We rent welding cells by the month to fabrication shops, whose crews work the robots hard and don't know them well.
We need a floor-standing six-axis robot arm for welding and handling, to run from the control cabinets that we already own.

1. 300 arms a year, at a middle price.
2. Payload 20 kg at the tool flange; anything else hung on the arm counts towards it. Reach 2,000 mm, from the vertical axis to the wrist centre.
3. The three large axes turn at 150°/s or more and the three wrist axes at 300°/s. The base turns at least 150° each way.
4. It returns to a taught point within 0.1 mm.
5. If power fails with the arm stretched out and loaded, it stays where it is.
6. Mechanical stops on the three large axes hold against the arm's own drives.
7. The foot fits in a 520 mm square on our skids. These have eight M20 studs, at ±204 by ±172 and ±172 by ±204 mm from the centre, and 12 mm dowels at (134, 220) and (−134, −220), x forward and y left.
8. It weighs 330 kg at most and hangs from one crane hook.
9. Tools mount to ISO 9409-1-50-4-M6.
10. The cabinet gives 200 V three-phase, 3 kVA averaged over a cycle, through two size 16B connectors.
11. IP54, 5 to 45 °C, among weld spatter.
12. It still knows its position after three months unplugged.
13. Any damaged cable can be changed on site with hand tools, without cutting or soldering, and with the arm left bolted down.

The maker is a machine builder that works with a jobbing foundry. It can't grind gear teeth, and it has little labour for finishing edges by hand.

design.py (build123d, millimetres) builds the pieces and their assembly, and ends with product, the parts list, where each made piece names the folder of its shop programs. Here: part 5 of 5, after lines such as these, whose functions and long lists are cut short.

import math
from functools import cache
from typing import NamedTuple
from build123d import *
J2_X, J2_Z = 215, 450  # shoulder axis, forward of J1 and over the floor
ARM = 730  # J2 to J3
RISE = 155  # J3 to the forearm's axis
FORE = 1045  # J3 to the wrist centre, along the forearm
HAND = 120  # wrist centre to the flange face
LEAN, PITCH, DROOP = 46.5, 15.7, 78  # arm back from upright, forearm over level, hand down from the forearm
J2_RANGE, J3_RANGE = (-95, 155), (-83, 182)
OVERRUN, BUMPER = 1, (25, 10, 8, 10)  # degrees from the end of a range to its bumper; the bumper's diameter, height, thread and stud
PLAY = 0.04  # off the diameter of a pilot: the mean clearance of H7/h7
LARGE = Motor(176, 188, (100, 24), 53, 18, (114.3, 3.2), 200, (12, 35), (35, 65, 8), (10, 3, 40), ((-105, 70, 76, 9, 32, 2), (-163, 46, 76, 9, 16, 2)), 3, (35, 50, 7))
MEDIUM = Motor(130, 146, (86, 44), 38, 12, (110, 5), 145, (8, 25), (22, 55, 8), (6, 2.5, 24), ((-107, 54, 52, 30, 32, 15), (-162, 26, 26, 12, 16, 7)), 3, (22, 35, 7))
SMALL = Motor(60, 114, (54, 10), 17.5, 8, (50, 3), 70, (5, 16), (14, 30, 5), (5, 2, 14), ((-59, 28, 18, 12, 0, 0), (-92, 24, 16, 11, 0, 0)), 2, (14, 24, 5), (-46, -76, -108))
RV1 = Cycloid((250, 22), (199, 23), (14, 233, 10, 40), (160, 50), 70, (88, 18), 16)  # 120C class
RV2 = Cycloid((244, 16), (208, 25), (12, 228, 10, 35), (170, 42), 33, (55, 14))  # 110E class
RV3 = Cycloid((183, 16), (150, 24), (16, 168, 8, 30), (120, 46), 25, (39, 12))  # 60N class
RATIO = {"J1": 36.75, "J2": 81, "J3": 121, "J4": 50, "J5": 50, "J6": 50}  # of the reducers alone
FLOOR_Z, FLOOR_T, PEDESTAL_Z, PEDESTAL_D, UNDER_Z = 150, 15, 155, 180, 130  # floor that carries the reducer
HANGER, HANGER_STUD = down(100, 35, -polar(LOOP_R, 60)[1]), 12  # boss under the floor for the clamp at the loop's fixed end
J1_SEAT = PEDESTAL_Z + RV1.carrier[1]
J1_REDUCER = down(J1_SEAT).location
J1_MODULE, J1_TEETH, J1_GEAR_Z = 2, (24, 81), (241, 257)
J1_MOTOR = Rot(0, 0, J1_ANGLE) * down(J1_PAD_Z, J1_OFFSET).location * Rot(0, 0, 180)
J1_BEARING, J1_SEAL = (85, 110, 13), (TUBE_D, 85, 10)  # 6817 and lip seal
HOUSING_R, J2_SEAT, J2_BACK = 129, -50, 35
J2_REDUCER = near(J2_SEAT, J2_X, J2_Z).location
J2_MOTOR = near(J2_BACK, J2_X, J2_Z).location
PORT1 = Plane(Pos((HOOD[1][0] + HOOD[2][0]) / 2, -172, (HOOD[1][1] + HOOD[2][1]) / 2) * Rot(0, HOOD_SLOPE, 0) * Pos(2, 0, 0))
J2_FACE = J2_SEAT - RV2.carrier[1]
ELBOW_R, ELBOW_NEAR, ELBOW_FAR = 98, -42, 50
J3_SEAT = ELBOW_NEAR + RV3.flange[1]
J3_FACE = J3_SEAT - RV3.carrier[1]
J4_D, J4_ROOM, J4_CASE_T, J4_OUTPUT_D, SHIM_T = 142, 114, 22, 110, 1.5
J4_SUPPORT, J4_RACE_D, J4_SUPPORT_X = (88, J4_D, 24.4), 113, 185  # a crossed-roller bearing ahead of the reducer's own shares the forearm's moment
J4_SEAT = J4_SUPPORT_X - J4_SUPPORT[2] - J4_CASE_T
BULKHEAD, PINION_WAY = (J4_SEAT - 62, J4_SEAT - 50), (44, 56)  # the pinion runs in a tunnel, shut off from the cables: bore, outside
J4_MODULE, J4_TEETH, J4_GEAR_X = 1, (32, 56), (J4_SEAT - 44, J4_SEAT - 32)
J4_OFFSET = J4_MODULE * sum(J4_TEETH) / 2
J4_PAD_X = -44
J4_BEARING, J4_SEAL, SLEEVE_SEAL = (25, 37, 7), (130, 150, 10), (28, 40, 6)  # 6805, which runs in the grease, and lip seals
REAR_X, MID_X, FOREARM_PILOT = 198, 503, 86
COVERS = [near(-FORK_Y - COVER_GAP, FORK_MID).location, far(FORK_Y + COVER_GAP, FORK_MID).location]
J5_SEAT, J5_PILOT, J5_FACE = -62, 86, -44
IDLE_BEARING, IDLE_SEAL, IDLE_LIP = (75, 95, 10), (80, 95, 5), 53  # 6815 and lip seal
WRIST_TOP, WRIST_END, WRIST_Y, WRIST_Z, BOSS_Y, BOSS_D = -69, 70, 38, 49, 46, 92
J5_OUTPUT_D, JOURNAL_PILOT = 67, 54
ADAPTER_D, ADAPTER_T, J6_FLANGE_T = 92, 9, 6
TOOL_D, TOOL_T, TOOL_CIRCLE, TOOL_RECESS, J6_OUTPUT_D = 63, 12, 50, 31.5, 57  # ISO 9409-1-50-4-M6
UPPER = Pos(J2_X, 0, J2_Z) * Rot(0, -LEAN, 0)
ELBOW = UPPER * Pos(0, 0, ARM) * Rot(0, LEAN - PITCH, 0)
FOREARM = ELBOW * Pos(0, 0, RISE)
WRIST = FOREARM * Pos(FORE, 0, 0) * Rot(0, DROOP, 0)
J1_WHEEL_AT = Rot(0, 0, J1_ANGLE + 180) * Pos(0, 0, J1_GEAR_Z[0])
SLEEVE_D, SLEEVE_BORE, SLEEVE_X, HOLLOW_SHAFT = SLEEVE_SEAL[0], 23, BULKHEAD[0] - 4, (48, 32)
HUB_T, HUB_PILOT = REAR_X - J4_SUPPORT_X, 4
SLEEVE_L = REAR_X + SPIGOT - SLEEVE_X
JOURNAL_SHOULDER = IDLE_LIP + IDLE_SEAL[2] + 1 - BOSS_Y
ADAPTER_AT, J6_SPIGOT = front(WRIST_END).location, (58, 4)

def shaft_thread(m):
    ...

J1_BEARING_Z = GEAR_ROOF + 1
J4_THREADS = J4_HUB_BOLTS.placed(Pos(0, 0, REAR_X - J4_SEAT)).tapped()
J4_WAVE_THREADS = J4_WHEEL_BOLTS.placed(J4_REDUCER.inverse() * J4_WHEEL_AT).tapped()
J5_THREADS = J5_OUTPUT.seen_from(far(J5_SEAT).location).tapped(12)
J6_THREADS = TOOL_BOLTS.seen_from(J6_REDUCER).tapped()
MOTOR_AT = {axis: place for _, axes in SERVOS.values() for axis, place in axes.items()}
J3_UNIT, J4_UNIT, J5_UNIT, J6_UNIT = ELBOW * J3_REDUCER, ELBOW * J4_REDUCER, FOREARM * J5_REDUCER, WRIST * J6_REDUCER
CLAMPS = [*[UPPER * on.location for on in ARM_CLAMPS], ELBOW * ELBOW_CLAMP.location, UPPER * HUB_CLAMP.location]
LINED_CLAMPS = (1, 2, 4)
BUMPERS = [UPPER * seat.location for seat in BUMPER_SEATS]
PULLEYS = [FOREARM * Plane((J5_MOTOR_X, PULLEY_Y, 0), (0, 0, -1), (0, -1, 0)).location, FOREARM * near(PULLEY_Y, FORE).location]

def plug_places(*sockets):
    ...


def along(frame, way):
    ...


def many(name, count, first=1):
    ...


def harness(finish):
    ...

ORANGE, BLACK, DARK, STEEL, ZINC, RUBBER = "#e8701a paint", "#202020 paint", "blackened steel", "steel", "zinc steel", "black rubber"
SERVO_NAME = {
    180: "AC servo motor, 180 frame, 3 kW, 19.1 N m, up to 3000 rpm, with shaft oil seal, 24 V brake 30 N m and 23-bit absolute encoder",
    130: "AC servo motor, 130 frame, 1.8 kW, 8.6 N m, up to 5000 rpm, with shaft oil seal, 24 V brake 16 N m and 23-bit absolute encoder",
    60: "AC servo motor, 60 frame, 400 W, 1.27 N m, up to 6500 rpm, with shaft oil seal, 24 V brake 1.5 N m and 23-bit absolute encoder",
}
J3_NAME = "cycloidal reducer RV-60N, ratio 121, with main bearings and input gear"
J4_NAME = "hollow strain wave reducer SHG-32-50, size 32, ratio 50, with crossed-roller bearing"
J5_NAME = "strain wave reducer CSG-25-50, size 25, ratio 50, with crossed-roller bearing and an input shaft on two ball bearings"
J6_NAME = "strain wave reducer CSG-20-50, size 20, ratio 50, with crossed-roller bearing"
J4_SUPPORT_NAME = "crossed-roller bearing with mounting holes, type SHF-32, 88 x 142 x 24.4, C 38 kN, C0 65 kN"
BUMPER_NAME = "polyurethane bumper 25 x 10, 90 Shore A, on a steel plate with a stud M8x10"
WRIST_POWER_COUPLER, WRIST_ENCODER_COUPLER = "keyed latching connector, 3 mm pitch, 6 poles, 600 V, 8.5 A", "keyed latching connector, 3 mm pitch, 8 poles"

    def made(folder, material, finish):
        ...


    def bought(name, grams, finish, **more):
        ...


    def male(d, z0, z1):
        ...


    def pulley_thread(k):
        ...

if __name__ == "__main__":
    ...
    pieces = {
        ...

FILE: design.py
        "Hub clamp screw": {"bought": "ISO4762 M5x40", "finish": ORANGE},
        "Bumper stud": bought(BUMPER_NAME, 9, ORANGE, threads=[male(BUMPER[2], 0, -BUMPER[3])]),
        "Bumper pad": bought(BUMPER_NAME, 5, "#e8701a plastic", material="TPU"),
        "J3 reducer case": bought(J3_NAME, 3100, ORANGE),
        "J3 reducer carrier": bought(J3_NAME, 4900, STEEL),
        "J3 main bearing": bought(J3_NAME, 450, STEEL),
        "J3 case O-ring": {"bought": "ORING 145.2x3", "material": "rubber NBR"},
        "J3 carrier O-ring": {"bought": "ORING 110x3", "material": "rubber NBR"},
        "J3 case screw": {"bought": "ISO4762 M8x30", "finish": ORANGE},
        "J3 carrier screw": {"bought": "ISO4762 M10x90", "finish": DARK},
        "J3 input gear": bought(J3_NAME, 300, STEEL),
        "J3 input screw with thread lock": {"bought": "ISO4762 M8x70", "finish": DARK},
        "Elbow housing": made("elbow_housing", "aluminium A356", ORANGE),
        "Elbow port": made("elbow_port", "aluminium 6061-T6", ORANGE),
        "Elbow port screw": {"bought": "ISO4762 M3x10", "finish": ORANGE},
        "Elbow port liner": bought("split rubber cable bush 28 x 22 x 20", 5, RUBBER, material="rubber NBR"),
        "Grease plug": {"bought": "ISO4762 M8x10", "finish": ORANGE},
        "Elbow gasket": made("elbow_gasket", "rubber NBR", RUBBER),
        "Elbow cover": made("elbow_cover", "aluminium 5052-H32", ORANGE),
        "Elbow cover screw": {"bought": "ISO4762 M4x10", "finish": ORANGE},
        "Cable grommet": bought("split cable grommet 28 x 19 x 7", 4, RUBBER, material="rubber NBR"),
        "Coupler angle": made("coupler_angle", "steel DC01", ZINC),
        "Coupler angle screw": {"bought": "ISO4762 M4x10", "finish": DARK},
        "Wrist power receptacle": bought(f"snap-in panel receptacle of a {WRIST_POWER_COUPLER}", 2, "black plastic", material="PA6"),
        "Wrist encoder receptacle": bought(f"snap-in panel receptacle of a {WRIST_ENCODER_COUPLER}", 2, "black plastic", material="PA6"),
        "Wrist power coupler plug": bought(f"cable plug of a {WRIST_POWER_COUPLER}", 1, "black plastic", material="PA6"),
        "Wrist encoder coupler plug": bought(f"cable plug of a {WRIST_ENCODER_COUPLER}", 1, "black plastic", material="PA6"),
        "J4 circular spline": bought(J4_NAME, 1500, DARK),
        "J4 crossed-roller bearing": bought(J4_NAME, 220, STEEL),
        "J4 flexspline": bought(J4_NAME, 880, STEEL, threads=J4_THREADS.threads()),
        "J4 shim": made("j4_shim", "mild steel S235", STEEL),
        "J4 support bearing inner ring": bought(J4_SUPPORT_NAME, 700, STEEL),
        "J4 support bearing outer ring": bought(J4_SUPPORT_NAME, 950, STEEL),
        "J4 case screw": {"bought": "ISO4762 M6x50", "finish": DARK},
        "J4 wave generator": bought(J4_NAME, 500, STEEL, threads=J4_WAVE_THREADS.threads()),
        "J4 wheel": made("j4_wheel", "alloy steel 42CrMo4", STEEL),
        "J4 wheel screw with thread lock": {"bought": "ISO4762 M3x16", "finish": DARK},
        "J4 pinion": made("j4_pinion", "alloy steel 42CrMo4", STEEL),
        "J4 set screw with thread lock": {"bought": "ISO4026 M4x5"},
        "J4 pinion bearing inner ring": {"bought": "BEARING 6805"},
        "J4 pinion bearing outer ring": {"bought": "BEARING 6805"},
        "Sleeve lip seal": bought("rotary lip seal 28 x 40 x 6 FKM", 8, RUBBER, material="rubber FKM"),
        "J4 lip seal": bought("rotary lip seal 130 x 150 x 10 FKM", 70, ORANGE, material="rubber FKM"),
        "J4 hub": made("j4_hub", "steel C45", STEEL),
        "J4 hub screw": {"bought": "ISO4762 M5x40", "finish": DARK},
        "Cable sleeve": made("cable_sleeve", "steel C45", DARK),
        "Rear forearm": made("rear_forearm", "aluminium A356", ORANGE),
        "Fork": made("fork", "aluminium A356", ORANGE),
        "Forearm screw": {"bought": "ISO4762 M6x20", "finish": ORANGE},
        "Fork cable bush": bought("split closed-cell foam cable bush 84 x 15 x 30", 22, RUBBER, material="foam"),
        "Side cover": made("side_cover", "aluminium A356", ORANGE),
        "Cover gasket": made("cover_gasket", "rubber NBR", RUBBER),
        "Cover screw": {"bought": "ISO4762 M4x16", "finish": ORANGE},
        "Zero mark": made("zero_mark", "mild steel S235", ORANGE),
        "Zero mark screw": {"bought": "ISO4762 M4x10", "finish": ORANGE},
        "J5 circular spline": bought(J5_NAME, 700, DARK),
        "J5 crossed-roller bearing": bought(J5_NAME, 150, STEEL),
        "J5 flexspline": bought(J5_NAME, 420, STEEL, threads=J5_THREADS.threads()),
        "J5 input bearing": bought(J5_NAME, 8, STEEL),
        "J5 pilot bearing": bought(J5_NAME, 10, STEEL),
        "J5 case screw": {"bought": "ISO4762 M4x20", "finish": DARK},
        "J5 output screw": {"bought": "ISO4762 M6x16", "finish": DARK},
        "J5 wave generator": bought(J5_NAME, 230, STEEL),
        "Motor plate": made("motor_plate", "mild steel S235", ZINC),
        "Motor plate screw": {"bought": "ISO4762 M5x16", "finish": DARK},
        "Motor plate washer": {"bought": "ISO7089 M5"},
        "Jack block": made("jack_block", "mild steel S235", ZINC),
        "Jack block screw": {"bought": "ISO4762 M4x20", "finish": DARK},
        "Jack screw": {"bought": "ISO4762 M4x20", "finish": DARK},
        "Cheek clip": bought("nylon P-clip for a 6.5 and a 5 mm cable, M4", 1, "black plastic", material="PA6"),
        "Cheek clip screw": {"bought": "ISO4762 M4x10", "finish": DARK},
        "Motor pulley": bought("toothed pulley HTD 5M, 25 teeth, bore 14 with keyway", 45, "aluminium", material="aluminium 6061-T6", threads=pulley_thread(0)),
        "Reducer pulley": bought("toothed pulley HTD 5M, 32 teeth, bore 14 with keyway", 75, "aluminium", material="aluminium 6061-T6", threads=pulley_thread(1)),
        "Pulley set screw with thread lock": {"bought": "ISO4026 M4x6"},
        "Belt": bought("toothed belt HTD 450-5M-9, 5 mm pitch", 15, RUBBER, material="rubber CR"),
        "Wrist body": made("wrist_body", "aluminium A356", ORANGE),
        "Lid gasket": made("lid_gasket", "rubber NBR", RUBBER),
        "Wrist lid": made("wrist_lid", "aluminium 5052-H32", ORANGE),
        "Lid screw": {"bought": "ISO10642 M3x8", "finish": ORANGE},
        "Idle journal": made("idle_journal", "steel C45", STEEL),
        "Journal screw": {"bought": "ISO4762 M4x14", "finish": DARK},
        "Wrist lip seal": bought("rotary lip seal 80 x 95 x 5 FKM", 18, RUBBER, material="rubber FKM"),
        "Idle bearing inner ring": bought("ball bearing 6815-2RS C3, 75 x 95 x 10", 52, STEEL),
        "Idle bearing outer ring": bought("ball bearing 6815-2RS C3, 75 x 95 x 10", 98, STEEL),
        "Circlip": bought("circlip DIN 471 75 x 2.5", 24, DARK, material="spring steel", flexible=True),
        "J6 adapter": made("j6_adapter", "aluminium 6061-T6", ORANGE),
        "J6 circular spline": bought(J6_NAME, 520, ORANGE),
        "J6 crossed-roller bearing": bought(J6_NAME, 60, STEEL),
        "J6 flexspline": bought(J6_NAME, 250, STEEL, threads=J6_THREADS.threads()),
        "J6 long screw": {"bought": "ISO4762 M4x25", "finish": ORANGE},
        "J6 short screw": {"bought": "ISO4762 M4x12", "finish": ORANGE},
        "J6 wave generator": bought(J6_NAME, 150, STEEL),
        "J6 input screw with thread lock": {"bought": "ISO4762 M5x12", "finish": DARK},
        "Tool flange": made("tool_flange", "steel C45", DARK),
        "Tool flange screw": {"bought": "ISO4762 M4x12", "finish": ORANGE},
        "Carrier dowel": {"bought": "ISO2338 8x20"},
        "Flange dowel": {"bought": "ISO2338 4x10"},
        "Servo 180 housing": bought(SERVO_NAME[180], 5200, ORANGE),
        "Servo 180 stator": bought(SERVO_NAME[180], 7000, "copper"),
        "Servo 180 rotor": bought(SERVO_NAME[180], 4700, STEEL, threads=shaft_thread(LARGE).threads()),
        "Servo 180 brake": bought(SERVO_NAME[180], 2200, DARK),
        "Servo 180 encoder": bought(SERVO_NAME[180], 150, "green plastic"),
        "Servo 180 bearing": bought(SERVO_NAME[180], 130, STEEL),

        "Servo 180 oil seal": bought(SERVO_NAME[180], 12, RUBBER, material="rubber FKM"),
        "Servo 180 O-ring": {"bought": "ORING 117x3", "material": "rubber NBR"},
        "Servo 180 screw": {"bought": "ISO4762 M12x35", "finish": ORANGE},
        "Servo 130 housing": bought(SERVO_NAME[130], 2600, ORANGE),
        "Servo 130 stator": bought(SERVO_NAME[130], 3300, "copper"),
        "Servo 130 rotor": bought(SERVO_NAME[130], 2400, STEEL, threads=shaft_thread(MEDIUM).threads()),
        "Servo 130 brake": bought(SERVO_NAME[130], 1100, DARK),
        "Servo 130 encoder": bought(SERVO_NAME[130], 120, "green plastic"),
        "Servo 130 bearing": bought(SERVO_NAME[130], 50, STEEL),
        "Servo 130 oil seal": bought(SERVO_NAME[130], 6, RUBBER, material="rubber FKM"),
        "Servo 130 O-ring": {"bought": "ORING 113x3", "material": "rubber NBR"},
        "Servo 130 screw": {"bought": "ISO4762 M8x25", "finish": ORANGE},
        "Servo 60 housing": bought(SERVO_NAME[60], 620, ORANGE),
        "Servo 60 stator": bought(SERVO_NAME[60], 480, "copper"),
        "Servo 60 rotor": bought(SERVO_NAME[60], 330, STEEL, threads=shaft_thread(SMALL).threads()),
        "Servo 60 brake": bought(SERVO_NAME[60], 190, DARK),
        "Servo 60 encoder": bought(SERVO_NAME[60], 50, "green plastic"),
        "Servo 60 bearing": bought(SERVO_NAME[60], 15, STEEL),
        "Servo 60 oil seal": bought(SERVO_NAME[60], 2, RUBBER, material="rubber FKM"),
        "Servo 60 O-ring": {"bought": "ORING 52x2", "material": "rubber NBR"},
        "Servo 60 screw": {"bought": "ISO4762 M5x16", "finish": ORANGE},
        "Power plug": bought("keyed round motor plug with coupling nut, 7 poles, 45 A", 70, "#e8701a plastic", material="PA6-GF30"),
        "Angled power plug": bought("keyed round motor plug with coupling nut, angled, with a split elbow shell, 7 poles, 45 A", 80, "#e8701a plastic", material="PA6-GF30"),
        "Encoder plug": bought("keyed round encoder plug with coupling nut, 7 poles", 18, "#e8701a plastic", material="PA6-GF30"),
        "Angled encoder plug": bought("keyed round encoder plug with coupling nut, angled, 7 poles", 20, "#e8701a plastic", material="PA6-GF30"),
        "Wrist motor plug": bought("keyed flat motor plug with two captive screws, 6 poles, 9 A, 250 V", 11, "#e8701a plastic", material="PA6-GF30"),
        "Wrist encoder plug": bought("keyed flat encoder plug with two captive screws, 7 poles", 8, "#e8701a plastic", material="PA6-GF30"),
    }

    bodies = {
        "base": [
            "Base-1", *many("Floor plug", 4), "Drum ring-1", *many("Drum ring screw", 6), "Bottom gasket-1", "Bottom plate-1", *many("Bottom plate screw", 12),
            "Connector gasket-1", "Connector plate-1", *many("Connector plate screw", 8), *many("Socket gasket", 2), "Power socket-1", "Signal socket-1",
            *many("Socket screw", 8), "Battery board-1", *many("Standoff", 4), *many("Sealing washer", 4), *many("Standoff screw", 4), *many("Board screw", 4),
            "Cable tube-1", *many("Cable tube screw", 4), "Tube guard-1", "Earth washer-1", "Earth lug-1", "Earth screw-1", "Cable tube O-ring-1",
            "J1 reducer carrier-1", "J1 carrier O-ring-1", *many("J1 carrier screw", 9), "Carrier dowel-1", "Harness clamp-1", *many("Grease fitting", 2), "J1 outlet plug-1",
            "Base cover gasket-1", "Base cover-1", *many("Base cover screw", 6),
        ],
        "turret": [
            "J1 reducer case-1", *many("J1 main bearing", 2), "J1 case O-ring-1", *many("J1 case screw", 14), "J1 gear bearing outer ring-1", "Turret-1", "J1 lip seal-1",
            "Stop pin-1", "Stop buffer-1", "Stop washer-1", "Stop screw-1", "Turret port-1", *many("Turret port screw", 3), "Port guide-1",
            "Core hole plug-1", *many("Lifting point plug", 3), "J2 grease plug-1", "Gauge point plug-1", "J2 reducer case-1", *many("J2 main bearing", 2), "J2 case O-ring-1",
            *many("J2 case screw", 12), *many("Grease plug", 2), "Servo 180 housing-1", "Servo 180 stator-1", "Servo 180 brake-1", "Servo 180 encoder-1",
            *many("Servo 180 bearing", 2), "Servo 180 O-ring-1", *many("Servo 180 screw", 4), "Servo 130 housing-1", "Servo 130 stator-1", "Servo 130 brake-1",
            "Servo 130 encoder-1", *many("Servo 130 bearing", 2), "Servo 130 O-ring-1", *many("Servo 130 screw", 4), "Servo 180 oil seal-1", "Servo 130 oil seal-1",
            "Tube gland-1", "Power plug-1", "Encoder plug-1", "Angled power plug-1", "Angled encoder plug-1", "Gland insert-1", "Coupler bracket-1", *many("Coupler bracket screw", 2),
            *many("Power receptacle", 4), *many("Encoder receptacle", 4), *many("Panel nut", 8), *many("Power coupler plug", 4), *many("Encoder coupler plug", 4),
        ],
        "J1 centre gear": [
            "J1 centre gear-1", "J1 wheel-1", *many("J1 wheel screw with thread lock", 6), "J1 gear bearing inner ring-1",
        ],
        "J1 rotor": [
            "J1 pinion-1", "J1 pinion screw with thread lock-1", "Servo 130 rotor-1",
        ],
        "upper arm": [
            "J2 reducer carrier-1", "J2 carrier O-ring-1", *many("J2 carrier screw", 12), "Upper arm-1", *many("Hub plug", 2), *many("Clamp liner", 3),
            *many("Cable clamp", 2), *many("Clamp screw", 4), "J3 reducer carrier-1", "J3 carrier O-ring-1", *many("J3 carrier screw", 9), *many("Carrier dowel", 2, 2),
            "Cable clamp-4", "Clamp block-1", *many("Hub clamp screw", 2), *many("Bumper stud", 4), *many("Bumper pad", 4), "Earth washer-2", "Earth lug-2", "Earth screw-2",
        ],
        "J2 rotor": [
            "J2 input gear-1", "J2 input screw with thread lock-1", "Servo 180 rotor-1",
        ],
        "elbow": [
            "Cable clamp-3", *many("Clamp screw", 2, 5), "J3 reducer case-1", *many("J3 main bearing", 2), "J3 case O-ring-1", *many("J3 case screw", 16),
            "Elbow housing-1", "Elbow port-1", *many("Elbow port screw", 3), "Elbow port liner-1", *many("Grease plug", 4, 3), "Cable grommet-1", "J4 circular spline-1",
            "J4 crossed-roller bearing-1", *many("J4 case screw", 12), "J4 pinion bearing outer ring-1", "Sleeve lip seal-1", "J4 lip seal-1", "Servo 130 housing-2",
            "Servo 130 stator-2", "Servo 130 brake-2", "Servo 130 encoder-2", *many("Servo 130 bearing", 2, 3), "Servo 130 O-ring-2", *many("Servo 130 screw", 4, 5),
            "Servo 60 housing-1", "Servo 60 stator-1", "Servo 60 brake-1", "Servo 60 encoder-1", *many("Servo 60 bearing", 2), "Servo 60 O-ring-1",
            *many("Servo 60 screw", 4), "Servo 130 oil seal-2", "Servo 60 oil seal-1", "Angled power plug-2", "Angled encoder plug-2", "Wrist motor plug-1", "Wrist encoder plug-1",
            "Elbow gasket-1", "Elbow cover-1", *many("Elbow cover screw", 4), "J4 support bearing outer ring-1", "Coupler angle-1", *many("Coupler angle screw", 2),
            *many("Wrist power receptacle", 2), *many("Wrist encoder receptacle", 2), *many("Wrist power coupler plug", 2), *many("Wrist encoder coupler plug", 2),
        ],
        "J3 rotor": [
            "J3 input gear-1", "J3 input screw with thread lock-1", "Servo 130 rotor-2",
        ],
        "forearm": [
            "J4 flexspline-1", "J4 hub-1", *many("J4 hub screw", 12), "Cable sleeve-1", "Rear forearm-1", "Fork-1", *many("Forearm screw", 24), "Fork cable bush-1",
            *many("Side cover", 2), *many("Cover gasket", 2), *many("Cover screw", 12), "Zero mark-1", *many("Zero mark screw", 2), "J5 circular spline-1",
            "J5 crossed-roller bearing-1", *many("J5 case screw", 12), "Motor plate-1", *many("Motor plate screw", 4), *many("Motor plate washer", 4), "Jack block-1",
            *many("Jack block screw", 2), "Jack screw-1", "Belt-1", "Wrist lip seal-1", "Idle bearing outer ring-1", *many("Flange dowel", 2),
            "Servo 60 housing-2", "Servo 60 stator-2", "Servo 60 brake-2", "Servo 60 encoder-2", *many("Servo 60 bearing", 2, 3), *many("Servo 60 screw", 4, 5),
            "Servo 60 oil seal-2", "Wrist motor plug-2", "Wrist encoder plug-2", "J4 shim-1", "J4 support bearing inner ring-1", "J5 input bearing-1", "Cheek clip-1", "Cheek clip screw-1",
        ],
        "J4 wave": [
            "J4 wave generator-1", "J4 wheel-1", *many("J4 wheel screw with thread lock", 6),
        ],
        "J4 rotor": [
            "J4 pinion-1", "J4 set screw with thread lock-1", "J4 pinion bearing inner ring-1", "Servo 60 rotor-1",
        ],
        "wrist": [
            "J5 flexspline-1", *many("J5 output screw", 8), "Wrist body-1", "Lid gasket-1", "Wrist lid-1", *many("Lid screw", 4), "Idle journal-1",
            *many("Journal screw", 4), "Idle bearing inner ring-1", "Circlip-1", "J6 adapter-1", "J6 circular spline-1", "J6 crossed-roller bearing-1",
            *many("J6 long screw", 4), *many("J6 short screw", 4), "Servo 60 housing-3", "Servo 60 stator-3", "Servo 60 brake-3", "Servo 60 encoder-3",
            *many("Servo 60 bearing", 2, 5), "Servo 60 O-ring-2", *many("Servo 60 screw", 4, 9), "Servo 60 oil seal-3", "Wrist motor plug-3", "Wrist encoder plug-3",
            "J5 pilot bearing-1",
        ],
        "J5 wave": [
            "J5 wave generator-1", "Reducer pulley-1", "Pulley set screw with thread lock-2",
        ],
        "J5 rotor": [
            "Motor pulley-1", "Pulley set screw with thread lock-1", "Servo 60 rotor-2",
        ],
        "flange": [
            "J6 flexspline-1", "Tool flange-1", *many("Tool flange screw", 8), "Flange dowel-3",
        ],
        "J6 rotor": [
            "J6 wave generator-1", "J6 input screw with thread lock-1", "Servo 60 rotor-3",
        ],
    }

    def every(*names):
        """All copies of these pieces; a name with its number stands for that copy."""
        return [copy for name in names for body in bodies.values() for copy in body if name in (copy, copy.rpartition("-")[0])]

    def put(names, frame, way, travel, **more):
        return {"put": [name for name in names if name[0] == "@"] or every(*names), "from": along(frame, way), "travel": travel, **more}

    def steer(names, frame, *moves):
        return {"put": every(*names), "path": [along(frame, move) for move in moves]}

    def flange_screws(first):
        """Each half of the ring comes in from its own side of the tube."""
        return [steer([f"Forearm screw-{first + k % 12}" for k in range(start, start + 6)], FOREARM, (25, 0, 0), (0, way, 0)) for start, way in ((3, -200), (9, 200))]

    def point(frame, *at):
        return list((frame * Pos(*at)).position)

    def servo(frame, k):
        return [*[f"Servo {frame} {part}-{k}" for part in ("housing", "stator", "rotor", "brake", "encoder", "oil seal")], *many(f"Servo {frame} bearing", 2, 2 * k - 1)]

    def cycloid(axis):
        return [f"{axis} reducer case", f"{axis} reducer carrier", f"{axis} main bearing"]

    def strain_wave(axis):
        return [f"{axis} circular spline", f"{axis} crossed-roller bearing", f"{axis} flexspline", f"{axis} wave generator"]

    def hinge(name, on, moves, frame, axis, limits=None, drawn=0):
        return {"name": name, "type": "hinge", "on": on, "moves": moves, "at": list(frame.position), "axis": along(frame, axis), **({"range": [round(v - drawn, 1) for v in limits]} if limits else {})}

    def reducer(follows, drive, ratio, *between):
        return {"follows": follows, "drive": drive, "ratio": ratio, "between": list(between), "unit": True}

    def drive(axis, frame, k, rated, peak, speed):
        return {"joint": axis, "by": [f"Servo {frame} stator-{k}", f"Servo {frame} rotor-{k}"], "rated": rated, "peak": peak, "speed": speed, "brake": True}

    def held(at, position, size="H7"):
        return {"at": at, "size": size, "position": position}

    def seats(face, bore, *features):
        """A piece's datums, on the seat of its reducer or flange. Seats over 100 are ground in the turret, and elsewhere finished to a bore gauge by the cutter's offset."""
        return {"general": "ISO 2768-mK", "datums": [face, bore], "features": [{"at": bore, "size": "H7"}, *features]}

    WORLD = Location()
    AHEAD, BEHIND, FAR, NEAR, ABOVE, BELOW = (1, 0, 0), (-1, 0, 0), (0, 1, 0), (0, -1, 0), (0, 0, 1), (0, 0, -1)

    def reducer_group(k, frame):
        return [put(cycloid(f"J{k}"), frame, ABOVE, 100), put([f"Carrier dowel-{k}"], frame, ABOVE, 20), put([f"J{k} case O-ring"], frame, BELOW, 60), put([f"J{k} carrier O-ring"], frame, ABOVE, 20)]

    def motor_group(axis, frame, k, ring, *steps):
        at = MOTOR_AT[axis]
        return {"group": f"{axis} motor", "steps": [put(servo(frame, k), at, BELOW, 100), *([put([f"Servo {frame} O-ring-{ring}"], at, ABOVE, 80)] if ring else []), *steps]}

    def motor_fitting(axis, frame, k, travel):
        return [put([f"@{axis} motor"], MOTOR_AT[axis], BELOW, travel), put(many(f"Servo {frame} screw", 4, 4 * k - 3), MOTOR_AT[axis], BELOW, 230)]

    def plugs(axis, *names):
        return [put([name], plug_places((axis, k))[0], ABOVE, 25) for k, name in enumerate(names)]

    # Every screw goes in with medium thread lock, which also seals those in through holes. Machined joints that have neither O-ring nor gasket
    # (forearm flanges, ports, J5 reducer, idle journal, J6 adapter and reducer) and the carrier screws' heads get anaerobic sealant; it is not drawn
    # Dowels, the cable sleeve and the bearings' inner rings are pressed in on the bench, over an anvil, so that no press force passes through a bearing.
    # No cable is cut or unpinned to fit a loom or to change it. The wrist is wired on the bench: the slim plugs of J6 go in at the lid's window, past the motor and out
    # through the journal, those of J5 in at its motor's window, and the bush is closed round all four cables and pushed down the tube. Their tails pass J4 as the wrist is offered up.
    # The arm's loom goes in at the elbow's cover, turret plugs first and one at a time, and on through the port, the arm and the hood. The base's goes up the J1 tube,
    # and the gland's insert is closed round it from above. The other split bushes and the guide are closed round the cables from outside.
    order = [
        put(["Base"], WORLD, ABOVE, 10),
        put(["Floor plug"], WORLD, ABOVE, 130),
        put(["Earth washer-1"], WORLD, BEHIND, 90),
        put(["Earth lug-1"], WORLD, BEHIND, 90),
        put(["Earth screw-1"], WORLD, BEHIND, 100),
        steer(["Harness clamp"], WORLD, (0, 0, -HANGER_STUD - 2), (0, 40, 0), (0, 0, -120)),
        put(["Grease fitting-1"], WORLD, BELOW, 150),
        steer(["Grease fitting-2"], WORLD, (0, -40, 0), (0, 0, -130)),
        put(["J1 outlet plug"], WORLD, FAR, 30),
        put(["Drum ring"], WORLD, ABOVE, 20),
        put(["Drum ring screw"], WORLD, ABOVE, 30),
        {"group": "J1 centre gear", "steps": [
            put(["J1 centre gear"], WORLD, ABOVE, 10),
            put(["J1 wheel"], WORLD, ABOVE, 50),
            put(["J1 wheel screw with thread lock"], WORLD, ABOVE, 50),
            put(["J1 gear bearing inner ring", "J1 gear bearing outer ring"], WORLD, ABOVE, 30),
        ]},
        {"group": "J1 reducer", "steps": [*reducer_group(1, J1_REDUCER), put(["@J1 centre gear"], WORLD, ABOVE, 40)]},
        {"group": "turret", "steps": [
            put(["Turret"], WORLD, ABOVE, 10),
            put(["Core hole plug"], WORLD, BELOW, 80),
            put(many("Grease plug", 2), WORLD, ABOVE, 320),
            put(["@J1 reducer"], WORLD, BELOW, 100),
            put(["J1 case screw"], WORLD, BELOW, 80),
        ]},
        put(["@turret"], WORLD, ABOVE, 130),
        put(["J1 carrier screw"], WORLD, BELOW, 180),
        {"group": "cable tube", "steps": [put(["Cable tube"], WORLD, BELOW, 10), put(["Cable tube O-ring"], WORLD, ABOVE, 170)]},
        put(["@cable tube"], WORLD, BELOW, 310),
        put(["Cable tube screw"], WORLD, BELOW, 150),
        put(["J1 lip seal"], WORLD, ABOVE, 320),
        put(["Tube guard"], WORLD, BELOW, 160),
        put(["Tube gland"], WORLD, ABOVE, 320),
        motor_group("J1", 130, 1, 1, put(["J1 pinion"], J1_MOTOR, ABOVE, 50), put(["J1 pinion screw with thread lock"], J1_MOTOR, ABOVE, 60)),
        *motor_fitting("J1", 130, 1, 280),
        put(["Gland insert"], WORLD, ABOVE, 320),
        {"group": "coupler bracket", "steps": [
            put(["Coupler bracket"], WORLD, ABOVE, 10),
            put(["Power receptacle", "Encoder receptacle"], WORLD, BELOW, 30),
            put(["Panel nut"], WORLD, ABOVE, 30),
        ]},
        put(["@coupler bracket"], WORLD, ABOVE, 220),
        put(["Coupler bracket screw"], WORLD, ABOVE, 200),
        {"group": "stop pin", "steps": [put(["Stop pin"], WORLD, ABOVE, 10), put(["Stop buffer"], WORLD, BELOW, 40)]},
        put(["@stop pin"], WORLD, BELOW, 300),
        steer(["Stop washer"], WORLD, (0, 0, 4), (120, 0, 0)),
        steer(["Stop screw"], WORLD, (0, 0, 21), (120, 0, 0)),
        put(["Turret port"], PORT1.location, ABOVE, 30),
        put(["Turret port screw"], PORT1.location, ABOVE, 30),
        put(["Port guide"], PORT1.location, ABOVE, 30),
        put(["Lifting point plug", "Gauge point plug"], WORLD, ABOVE, 30),
        put(["J2 grease plug"], WORLD, FAR, 30),
        {"group": "J2 reducer", "steps": reducer_group(2, J2_REDUCER)},
        put(["@J2 reducer"], WORLD, NEAR, 120),
        put(["J2 case screw"], WORLD, NEAR, 80),
        {"group": "upper arm", "steps": [
            put(["Upper arm"], WORLD, NEAR, 10),
            *[put([f"Bumper stud-{k}", f"Bumper pad-{k}"], seat, ABOVE, 20) for k, seat in enumerate(BUMPERS, 1)],
        ]},
        put(["@upper arm"], WORLD, NEAR, 90),
        put(["J2 carrier screw"], WORLD, NEAR, 90),
        put(["Hub plug"], WORLD, NEAR, 30),
        motor_group("J2", 180, 1, 1, put(["J2 input gear"], J2_MOTOR, ABOVE, 70), put(["J2 input screw with thread lock"], J2_MOTOR, ABOVE, 80)),
        *motor_fitting("J2", 180, 1, 140),
        {"group": "J3 reducer", "steps": reducer_group(3, J3_UNIT)},
        {"group": "J4 reducer", "steps": [put(strain_wave("J4"), ELBOW, AHEAD, 10), put(["J4 wheel"], ELBOW, BEHIND, 20), put(["J4 wheel screw with thread lock"], ELBOW, BEHIND, 30)]},
        {"group": "J4 hub", "steps": [put(["J4 hub"], ELBOW, AHEAD, 10), put(["Flange dowel-1"], ELBOW, AHEAD, 20), put(["Cable sleeve"], ELBOW, AHEAD, 120)]},
        {"group": "J4 pinion", "steps": [put(["J4 pinion"], ELBOW, AHEAD, 10), put(["J4 pinion bearing inner ring", "J4 pinion bearing outer ring"], ELBOW, BEHIND, 140)]},
        motor_group("J4", 60, 1, 1, put(["@J4 pinion"], ELBOW, AHEAD, 40), put(["J4 set screw with thread lock"], ELBOW, NEAR, 20)),
        {"group": "elbow", "steps": [
            put(["Elbow housing"], ELBOW, FAR, 10),
            put(["@J3 reducer"], ELBOW, NEAR, 110),
            put(["J3 case screw"], ELBOW, NEAR, 90),
            put(["Sleeve lip seal"], ELBOW, AHEAD, 110),
            put(["@J4 reducer"], ELBOW, AHEAD, 120),
            put(["J4 shim"], ELBOW, AHEAD, 50),
            put(["J4 support bearing inner ring", "J4 support bearing outer ring"], ELBOW, AHEAD, 50),
            put(["J4 case screw"], ELBOW, AHEAD, 80),
            put(["@J4 hub"], ELBOW, AHEAD, 140),
            put(["J4 hub screw"], ELBOW, AHEAD, 60),
            put(["J4 lip seal"], ELBOW, AHEAD, 30),
            *motor_fitting("J4", 60, 1, 180),
            put(["Elbow port"], ELBOW, NEAR, 20),
            put(["Elbow port screw"], ELBOW, NEAR, 50),
            put(["Elbow port liner"], ELBOW, NEAR, 45),
            put(many("Grease plug", 4, 3), ELBOW, FAR, 70),
        ]},
        put(["@elbow"], ELBOW, FAR, 60),
        put(["J3 carrier screw"], ELBOW, FAR, 160),
        motor_group("J3", 130, 2, 2, put(["J3 input gear"], ELBOW, NEAR, 60), put(["J3 input screw with thread lock"], ELBOW, NEAR, 80)),
        *motor_fitting("J3", 130, 2, 130),
        {"group": "rear forearm", "steps": [put(["Rear forearm"], FOREARM, AHEAD, 10), put(["Flange dowel-2"], FOREARM, AHEAD, 20)]},
        put(["@rear forearm"], FOREARM, AHEAD, 30),
        *flange_screws(1),
        motor_group("J6", 60, 3, 2, put(["J6 adapter"], WRIST, AHEAD, 40), put(many("Servo 60 screw", 4, 9), WRIST, BEHIND, 140), put(["J6 wave generator"], WRIST, AHEAD, 40), put(["J6 input screw with thread lock"], WRIST, AHEAD, 20)),
        motor_group("J5", 60, 2, 0, put(["Motor plate"], FOREARM, NEAR, 40), put(many("Servo 60 screw", 4, 5), FOREARM, FAR, 140), *plugs("J5", "Wrist motor plug-2", "Wrist encoder plug-2")),
        {"group": "J6 reducer", "steps": [put(strain_wave("J6")[:3], WRIST, AHEAD, 10), put(["Flange dowel-3"], WRIST, AHEAD, 20)]},
        {"group": "wrist", "steps": [
            put(["Fork"], FOREARM, AHEAD, 10),
            put(["Wrist body"], FOREARM, AHEAD, 150),
            put([*strain_wave("J5"), "J5 input bearing", "J5 pilot bearing"], FOREARM, NEAR, 50),
            put(["J5 case screw"], FOREARM, NEAR, 40),
            put(["J5 output screw"], FOREARM, FAR, 140),
            put(["@J6 motor"], WRIST, AHEAD, 140),
            put(["@J6 reducer"], WRIST, AHEAD, 40),
            put(["J6 long screw", "J6 short screw"], WRIST, AHEAD, 50),
            put(["Tool flange"], WRIST, AHEAD, 20),
            put(["Tool flange screw"], WRIST, AHEAD, 20),
            *plugs("J6", "Wrist motor plug-3", "Wrist encoder plug-3"),
            put(["Wrist lip seal"], FOREARM, FAR, 30),
            put(["Idle journal"], FOREARM, FAR, 40),
            put(["Journal screw"], FOREARM, FAR, 50),
            put(["Idle bearing inner ring", "Idle bearing outer ring"], FOREARM, FAR, 30),
            put(["Circlip"], FOREARM, FAR, 20),
            put(["Cheek clip"], FOREARM, FAR, 20),
            put(["Cheek clip screw"], FOREARM, FAR, 20),
            put(["@J5 motor"], FOREARM, NEAR, 150),
            put(["Motor plate washer"], FOREARM, NEAR, 20),
            put(["Motor plate screw"], FOREARM, NEAR, 30),
            put(["Jack block"], FOREARM, NEAR, 30),
            put(["Jack block screw"], FOREARM, NEAR, 30),
            steer(["Jack screw"], FOREARM, (20, 0, 0), (0, -40, 0)),
            put(["Reducer pulley"], FOREARM, NEAR, 30),
            put(["Pulley set screw with thread lock-2"], PULLEYS[1], FAR, 70),
            put(["Motor pulley"], FOREARM, NEAR, 30),
            {"put": ["Belt-1"], "in_place": "wound"},  # looped round the reducer's pulley, it slides on together with the motor's while the plate is slack; the jack screw tensions it, and the plate's four screws hold it
            put(["Pulley set screw with thread lock-1"], PULLEYS[0], FAR, 70),
            put(["Fork cable bush"], FOREARM, BEHIND, 260),
        ]},
        put(["@wrist"], FOREARM, AHEAD, 30),
        *flange_screws(13),
        *plugs("J1", "Power plug-1", "Encoder plug-1"),
        *plugs("J2", "Angled power plug-1", "Angled encoder plug-1"),
        *plugs("J3", "Angled power plug-2", "Angled encoder plug-2"),
        *plugs("J4", "Wrist motor plug-1", "Wrist encoder plug-1"),
        put(["Power coupler plug", "Encoder coupler plug"], WORLD, ABOVE, 130),
        {"group": "coupler angle", "steps": [put(["Coupler angle"], ELBOW, BEHIND, 10), put(["Wrist power receptacle", "Wrist encoder receptacle"], ELBOW, NEAR, 20)]},
        {"put": ["@coupler angle"], "path": [along(ELBOW, move) for move in ((-2, 0, 0), (0, 5, -13), (-140, 0, 0))]},
        put(["Coupler angle screw"], ELBOW, BEHIND, 140),
        *[steer([f"Wrist power coupler plug-{k}", f"Wrist encoder coupler plug-{k}"], ELBOW, (0, 7, 0), (-120, 0, 0)) for k in (1, 2)],
        put(["Elbow gasket"], ELBOW, BEHIND, 60),
        put(["Elbow cover"], ELBOW, BEHIND, 60),
        put(["Elbow cover screw"], ELBOW, BEHIND, 60),
        put(["Cable grommet"], ELBOW, BEHIND, 60),
        *[put([name], UPPER, NEAR, 90) for name in ("Earth washer-2", "Earth lug-2", "Earth screw-2", "Clamp block")],
        put(["Clamp liner"], UPPER, NEAR, 90),
        *[put([f"Cable clamp-{k}"], clamp, ABOVE, 90) for k, clamp in enumerate(CLAMPS, 1)],
        *[put(many("Clamp screw", 2, 2 * k + 1), clamp, ABOVE, 90) for k, clamp in enumerate(CLAMPS[:3])],
        put(["Hub clamp screw"], UPPER, NEAR, 90),
        put(["Lid gasket"], WRIST, ABOVE, 20),
        put(["Wrist lid"], WRIST, ABOVE, 20),
        put(["Lid screw"], WRIST, ABOVE, 20),
        *[put(names, FOREARM * cover, ABOVE, 40) for k, cover in enumerate(COVERS) for names in ([f"Cover gasket-{k + 1}"], [f"Side cover-{k + 1}"], many("Cover screw", 6, 6 * k + 1))],
        put(["Zero mark"], FOREARM, AHEAD, 20),
        put(["Zero mark screw"], FOREARM, AHEAD, 20),
        {"group": "connector plate", "steps": [
            put(["Connector plate"], WORLD, BEHIND, 10),
            put(["Socket gasket"], WORLD, BEHIND, 10),
            put(["Power socket", "Signal socket"], WORLD, BEHIND, 30),
            put(["Socket screw"], WORLD, BEHIND, 40),
            put(["Standoff"], WORLD, AHEAD, 20),
            put(["Sealing washer"], WORLD, BEHIND, 40),
            put(["Standoff screw"], WORLD, BEHIND, 40),
            put(["Battery board"], WORLD, AHEAD, 20),
            put(["Board screw"], WORLD, AHEAD, 20),
        ]},
        put(["Connector gasket"], WORLD, BEHIND, 20),
        put(["@connector plate"], WORLD, BEHIND, 50),
        put(["Connector plate screw"], WORLD, BEHIND, 50),
        put(["Bottom gasket"], WORLD, BELOW, 20),
        put(["Bottom plate"], WORLD, BELOW, 20),
        put(["Bottom plate screw"], WORLD, BELOW, 20),
        put(["Base cover gasket"], WORLD, NEAR, 20),
        put(["Base cover"], WORLD, NEAR, 20),
        put(["Base cover screw"], WORLD, NEAR, 20),
    ]

    product = {
        "name": "six-axis welding robot arm",
        "yearly": 300,
        "pieces": pieces,
        "bodies": bodies,
        "joins": [
            ["Stop buffer-1", "Stop pin-1", "press"],
            *[[*pair, "glue"] for pair in zip(every("Bumper pad"), every("Bumper stud"))],  # bonded by their maker
            ["Cable grommet-1", "Elbow cover-1", "press"],
            ["Port guide-1", "Turret port-1", "press"],
            ["Elbow port liner-1", "Elbow port-1", "press"],
            ["Gland insert-1", "Tube gland-1", "press"],
            ["Tube gland-1", "Turret-1", "press"],
            ["Tube guard-1", "Cable tube-1", "press"],
            ["Fork cable bush-1", "Fork-1", "press"],
            *[[liner, f"Cable clamp-{k}", "clamp"] for liner, k in zip(every("Clamp liner"), LINED_CLAMPS)],
            ["Core hole plug-1", "Turret-1", "press"],
            *[[plug, "Base-1", "press"] for plug in every("Floor plug")],
            *[[*pair, "press"] for pair in zip(every("Carrier dowel"), every("J1 reducer carrier", "J2 reducer carrier", "J3 reducer carrier"))],
            *[[*pair, "press"] for pair in zip(every("Flange dowel"), ("J4 hub-1", "Rear forearm-1", "J6 flexspline-1"))],
            ["Cable sleeve-1", "J4 hub-1", "press"],
            ["J1 lip seal-1", "Turret-1", "press"],
            ["J4 lip seal-1", "Elbow housing-1", "press"],
            ["Sleeve lip seal-1", "Elbow housing-1", "press"],
            ["Wrist lip seal-1", "Fork-1", "press"],
            ["J1 gear bearing inner ring-1", "J1 centre gear-1", "press"],
            ["J4 pinion bearing inner ring-1", "J4 pinion-1", "press"],
            *[[receptacle, "Coupler angle-1", "snap"] for receptacle in every("Wrist power receptacle", "Wrist encoder receptacle")],
            # Each plug is locked in its socket by its coupling nut, its screws or its latch
            *[[*pair, "press"] for kind in ("Power", "Encoder", "Wrist power", "Wrist encoder") for pair in zip(every(f"{kind} coupler plug"), every(f"{kind} receptacle"))],
            *[[*pair, "press"] for row in (every("Power plug", "Angled power plug"), every("Encoder plug", "Angled encoder plug")) for pair in zip(row, ("Servo 130 housing-1", "Servo 180 housing-1", "Servo 130 housing-2"))],
            *[[f"Wrist {kind} plug-{k}", f"Servo 60 housing-{k}", "press"] for kind in ("motor", "encoder") for k in (1, 2, 3)],
        ],
        "joints": [
            hinge("J1", "base", "turret", Pos(0, 0, J1_SEAT), ABOVE, (-170, 170)),
            hinge("J2", "turret", "upper arm", J2_REDUCER, BELOW, J2_RANGE, -LEAN),
            hinge("J3", "upper arm", "elbow", J3_UNIT, ABOVE, J3_RANGE, PITCH - LEAN),
            hinge("J4", "elbow", "forearm", J4_UNIT, ABOVE, (-185, 185)),
            hinge("J5", "forearm", "wrist", WRIST, FAR, (-135, 135), DROOP),
            hinge("J6", "wrist", "flange", J6_UNIT, ABOVE, (-400, 400)),
            hinge("J1 centre gear", "turret", "J1 centre gear", J1_WHEEL_AT, ABOVE),
            hinge("J1 rotor", "turret", "J1 rotor", J1_MOTOR, BELOW),
            hinge("J2 rotor", "turret", "J2 rotor", J2_MOTOR, BELOW),
            hinge("J3 rotor", "elbow", "J3 rotor", MOTOR_AT["J3"], ABOVE),
            hinge("J4 wave", "elbow", "J4 wave", J4_UNIT, ABOVE),
            hinge("J4 rotor", "elbow", "J4 rotor", MOTOR_AT["J4"], ABOVE),
            hinge("J5 wave", "forearm", "J5 wave", J5_UNIT, ABOVE),
            hinge("J5 rotor", "forearm", "J5 rotor", MOTOR_AT["J5"], BELOW),
            hinge("J6 rotor", "wrist", "J6 rotor", MOTOR_AT["J6"], ABOVE),
        ],
        "couples": [
            reducer("J1 centre gear", "J1", -RATIO["J1"], "J1 centre gear-1", "J1 reducer carrier-1"),
            {"follows": "J1 rotor", "drive": "J1 centre gear", "ratio": -J1_TEETH[1] / J1_TEETH[0], "between": ["J1 pinion-1", "J1 wheel-1"]},
            reducer("J2 rotor", "J2", RATIO["J2"], "J2 input gear-1", "J2 reducer carrier-1"),
            reducer("J3 rotor", "J3", -RATIO["J3"], "J3 input gear-1", "J3 reducer carrier-1"),
            reducer("J4 wave", "J4", -RATIO["J4"], "J4 wave generator-1", "J4 flexspline-1"),
            {"follows": "J4 rotor", "drive": "J4 wave", "ratio": -J4_TEETH[1] / J4_TEETH[0], "between": ["J4 pinion-1", "J4 wheel-1"]},
            reducer("J5 wave", "J5", -RATIO["J5"], "J5 wave generator-1", "J5 flexspline-1"),
            {"follows": "J5 rotor", "drive": "J5 wave", "between": ["Motor pulley-1", "Reducer pulley-1"], "belt": "Belt-1"},
            reducer("J6 rotor", "J6", -RATIO["J6"], "J6 wave generator-1", "J6 flexspline-1"),
        ],
        # Rated and peak torques are the lower of the reducer's rating and the motor's through the gearing.
        "drives": [
            drive("J1", 130, 1, 850, 2450, 220),
            drive("J2", 180, 1, 1078, 2695, 220),
            drive("J3", 130, 2, 600, 1500, 170),
            drive("J4", 60, 1, 80, 240, 375),
            drive("J5", 60, 2, 51, 127, 465),
            drive("J6", 60, 3, 33, 73, 755),
        ],
        "tools": [{"on": "Tool flange-1", "at": point(WRIST, HAND, 0, 0), "payload_kg": 20}],
        # Supply rails. All come from the controller's cabinet, 3 kVA, through the two sockets on the connector plate:
        #   200 V three-phase, one servo drive for each motor: J2 18 A (40 A peak, 4 mm2); J1 and J3 10 A (30 A peak, 1.5 mm2), all three on 40 A contacts in the base;
        #     J4 to J6 2.8 A (8.5 A peak, 0.5 mm2), on 10 A contacts. The cables are torsion cables for 360 degrees a metre, with cores for 90 C.
        #     Those of J3 to J6 part at the couplers in the turret, and those of J5 and J6 again in the elbow
        #   24 V, 3.5 A, one brake output for each motor: two cores in the motor's power cable, beside its earth core
        #   5 V, 1 A, and an RS-485 pair from each drive to its encoder: the motor's encoder cable
        #   3.6 V, 0.2 mA, from the battery board, where each cell has a fuse and a diode, to the six encoders: the battery lead to the signal socket, then two cores in each encoder cable
        #   Earth: a lead from the power socket to the base's earth screw, a core to each motor and so to its link, and a lead from the earth pole of J3's coupler to the upper arm's earth screw
        # The cabinet holds the breaker, and each drive guards its motor against overload.
        # The stop buttons on cabinet and pendant open two channels, which cut the drives and the brake outputs. The arm has no fan and no other sensor.
        "cables": harness("#e8701a plastic"),
        "order": order,
        "tolerances": {
            "Base": seats([0, RV1.carrier[0] / 2 - 3, PEDESTAL_Z], [RV1.carrier[0] / 2, 0, PEDESTAL_Z + 1]),
            "Turret": seats(
                [J2_X, J2_SEAT, J2_Z - RV2.screws[1] / 2], [J2_X + RV2.pilot[0] / 2, J2_SEAT + 12, J2_Z],
                held([J2_X + LARGE.pilot[0] / 2, J2_BACK - 2, J2_Z], 0.03), held([RV1.pilot[0] / 2, 0, J1_SEAT + 12], 0.05),
                held([J1_BEARING[1] / 2, 0, J1_BEARING_Z + 7], 0.05), held(point(J1_MOTOR, 0, MEDIUM.pilot[0] / 2, 3), 0.05),
            ),
            "Upper arm": seats([0, J2_FACE, 3 - RV2.carrier[0] / 2], [RV2.carrier[0] / 2, J2_FACE + 1, 0], {"at": [RV3.carrier[0] / 2, J3_FACE + 1, ARM], "size": "H7"}),
            "Elbow housing": seats(
                [J4_SEAT, 0, RISE + (J4_D + J4_ROOM) / 4], [J4_SEAT + 12, 0, RISE + J4_D / 2],
                held([J4_PAD_X + 2, J4_OFFSET, RISE + SMALL.pilot[0] / 2], 0.05), held([BULKHEAD[0] + 6, J4_OFFSET, RISE + J4_BEARING[1] / 2], 0.05),
                held([RV3.pilot[0] / 2, J3_SEAT + 12, 0], 0.05), held([MEDIUM.pilot[0] / 2, ELBOW_FAR - 3, 0], 0.05),
            ),
            "Rear forearm": seats([REAR_X, 0, FOREARM_PILOT / 2 + 5], [REAR_X + 2, 0, FOREARM_PILOT / 2], held([MID_X - 2, 0, FOREARM_PILOT / 2], 0.1)),
            # The idle bearing's C3 clearance and its floating outer ring take up most of its offset from the J5 reducer.
            "Fork": seats(
                [FORE, J5_SEAT, J5_PILOT / 2 + 3], [FORE, J5_SEAT + 6, J5_PILOT / 2],
                held([FORE, IDLE_LIP + 10, IDLE_BEARING[1] / 2], 0.06), held([MID_X - 1.2, 0, (FOREARM_PILOT - PLAY) / 2], 0.1, "js7"),
            ),
            "Idle journal": {
                "general": "ISO 2768-mK", "datums": [[IDLE_SEAL[0] / 2 - 3, 0, 0], [(JOURNAL_PILOT - PLAY) / 2, 0, -2]],
                "features": [{"at": [(JOURNAL_PILOT - PLAY) / 2, 0, -2], "size": "js7"}, held([IDLE_BEARING[0] / 2, 0, JOURNAL_SHOULDER + 5], 0.03, "js6")],
            },
            "J6 adapter": seats([0, J6_SPIGOT[0] / 2 + 2, ADAPTER_T], [J6_SPIGOT[0] / 2, 0, ADAPTER_T - 2], held([SMALL.pilot[0] / 2, 0, 2], 0.03), held([0, (ADAPTER_D - PLAY) / 2, 2], 0.05, "js7")),
            "J4 shim": {"general": "ISO 2768-mK", "datums": [[J4_SUPPORT[0] / 2 + 5, 0, 0]], "features": [{"at": [J4_SUPPORT[0] / 2 + 5, 0, SHIM_T], "place": 0.005}]},
            "J4 hub": {"general": "ISO 2768-mK", "datums": [[J4_OUTPUT_D / 2 - 4, 0, -HUB_T], [(J4_SUPPORT[0] - PLAY) / 2, 0, -HUB_T - 2]], "features": [{"at": [SLEEVE_D / 2, 0, -5], "size": "H6"}]},
            "Cable sleeve": {"general": "ISO 2768-mK", "datums": [[SLEEVE_D / 2 + 2, 0, SLEEVE_L]], "features": [{"at": [SLEEVE_D / 2 + 0.02, 0, SLEEVE_L - 7], "size": "h6"}]},
            "Wrist body": {"general": "ISO 2768-mK", "datums": [[0, J5_FACE, 0], [J5_OUTPUT_D / 2, J5_FACE - 0.7, 0]], "features": [{"at": [JOURNAL_PILOT / 2, BOSS_Y - 2, 0], "size": "H7", "position": 0.04}]},
            "Tool flange": {"general": "ISO 2768-mK", "datums": [[TOOL_D / 2 - 2, 0, 0]], "features": [{"at": [TOOL_RECESS / 2, 0, -3], "size": "H7"}, {"at": [0, TOOL_CIRCLE / 2, -3], "size": "H7", "position": 0.05}]},
        },

        "show": [
            {"move": {"J1": -55, "J2": 45, "J3": 10, "J4": 60, "J5": -40, "J6": -200}, "seconds": 1.2},
            {"move": {"J1": -35, "J2": 85, "J3": 10, "J4": 25, "J5": -15, "J6": -90}, "seconds": 1},
            {"move": {"J1": 35, "J2": 85, "J3": 10, "J4": -25, "J5": -15, "J6": 220}, "seconds": 2, "steady": True},
            {"move": {"J1": 60, "J2": 40, "J3": 45, "J4": -130, "J5": -110, "J6": 60}, "seconds": 1},
            {"move": {"J1": 0, "J2": 0, "J3": 0, "J4": 0, "J5": 0, "J6": 0}, "seconds": 1.2},
        ],
        "stands": False,
        "mounted": ["Base-1"],
        "spec": {"grams": 280000, "volts": 200, "watts": 3000, "ip": 54, "celsius": [5, 45], "mates": [["Tool flange-1", "PCD 50"]]},
    }
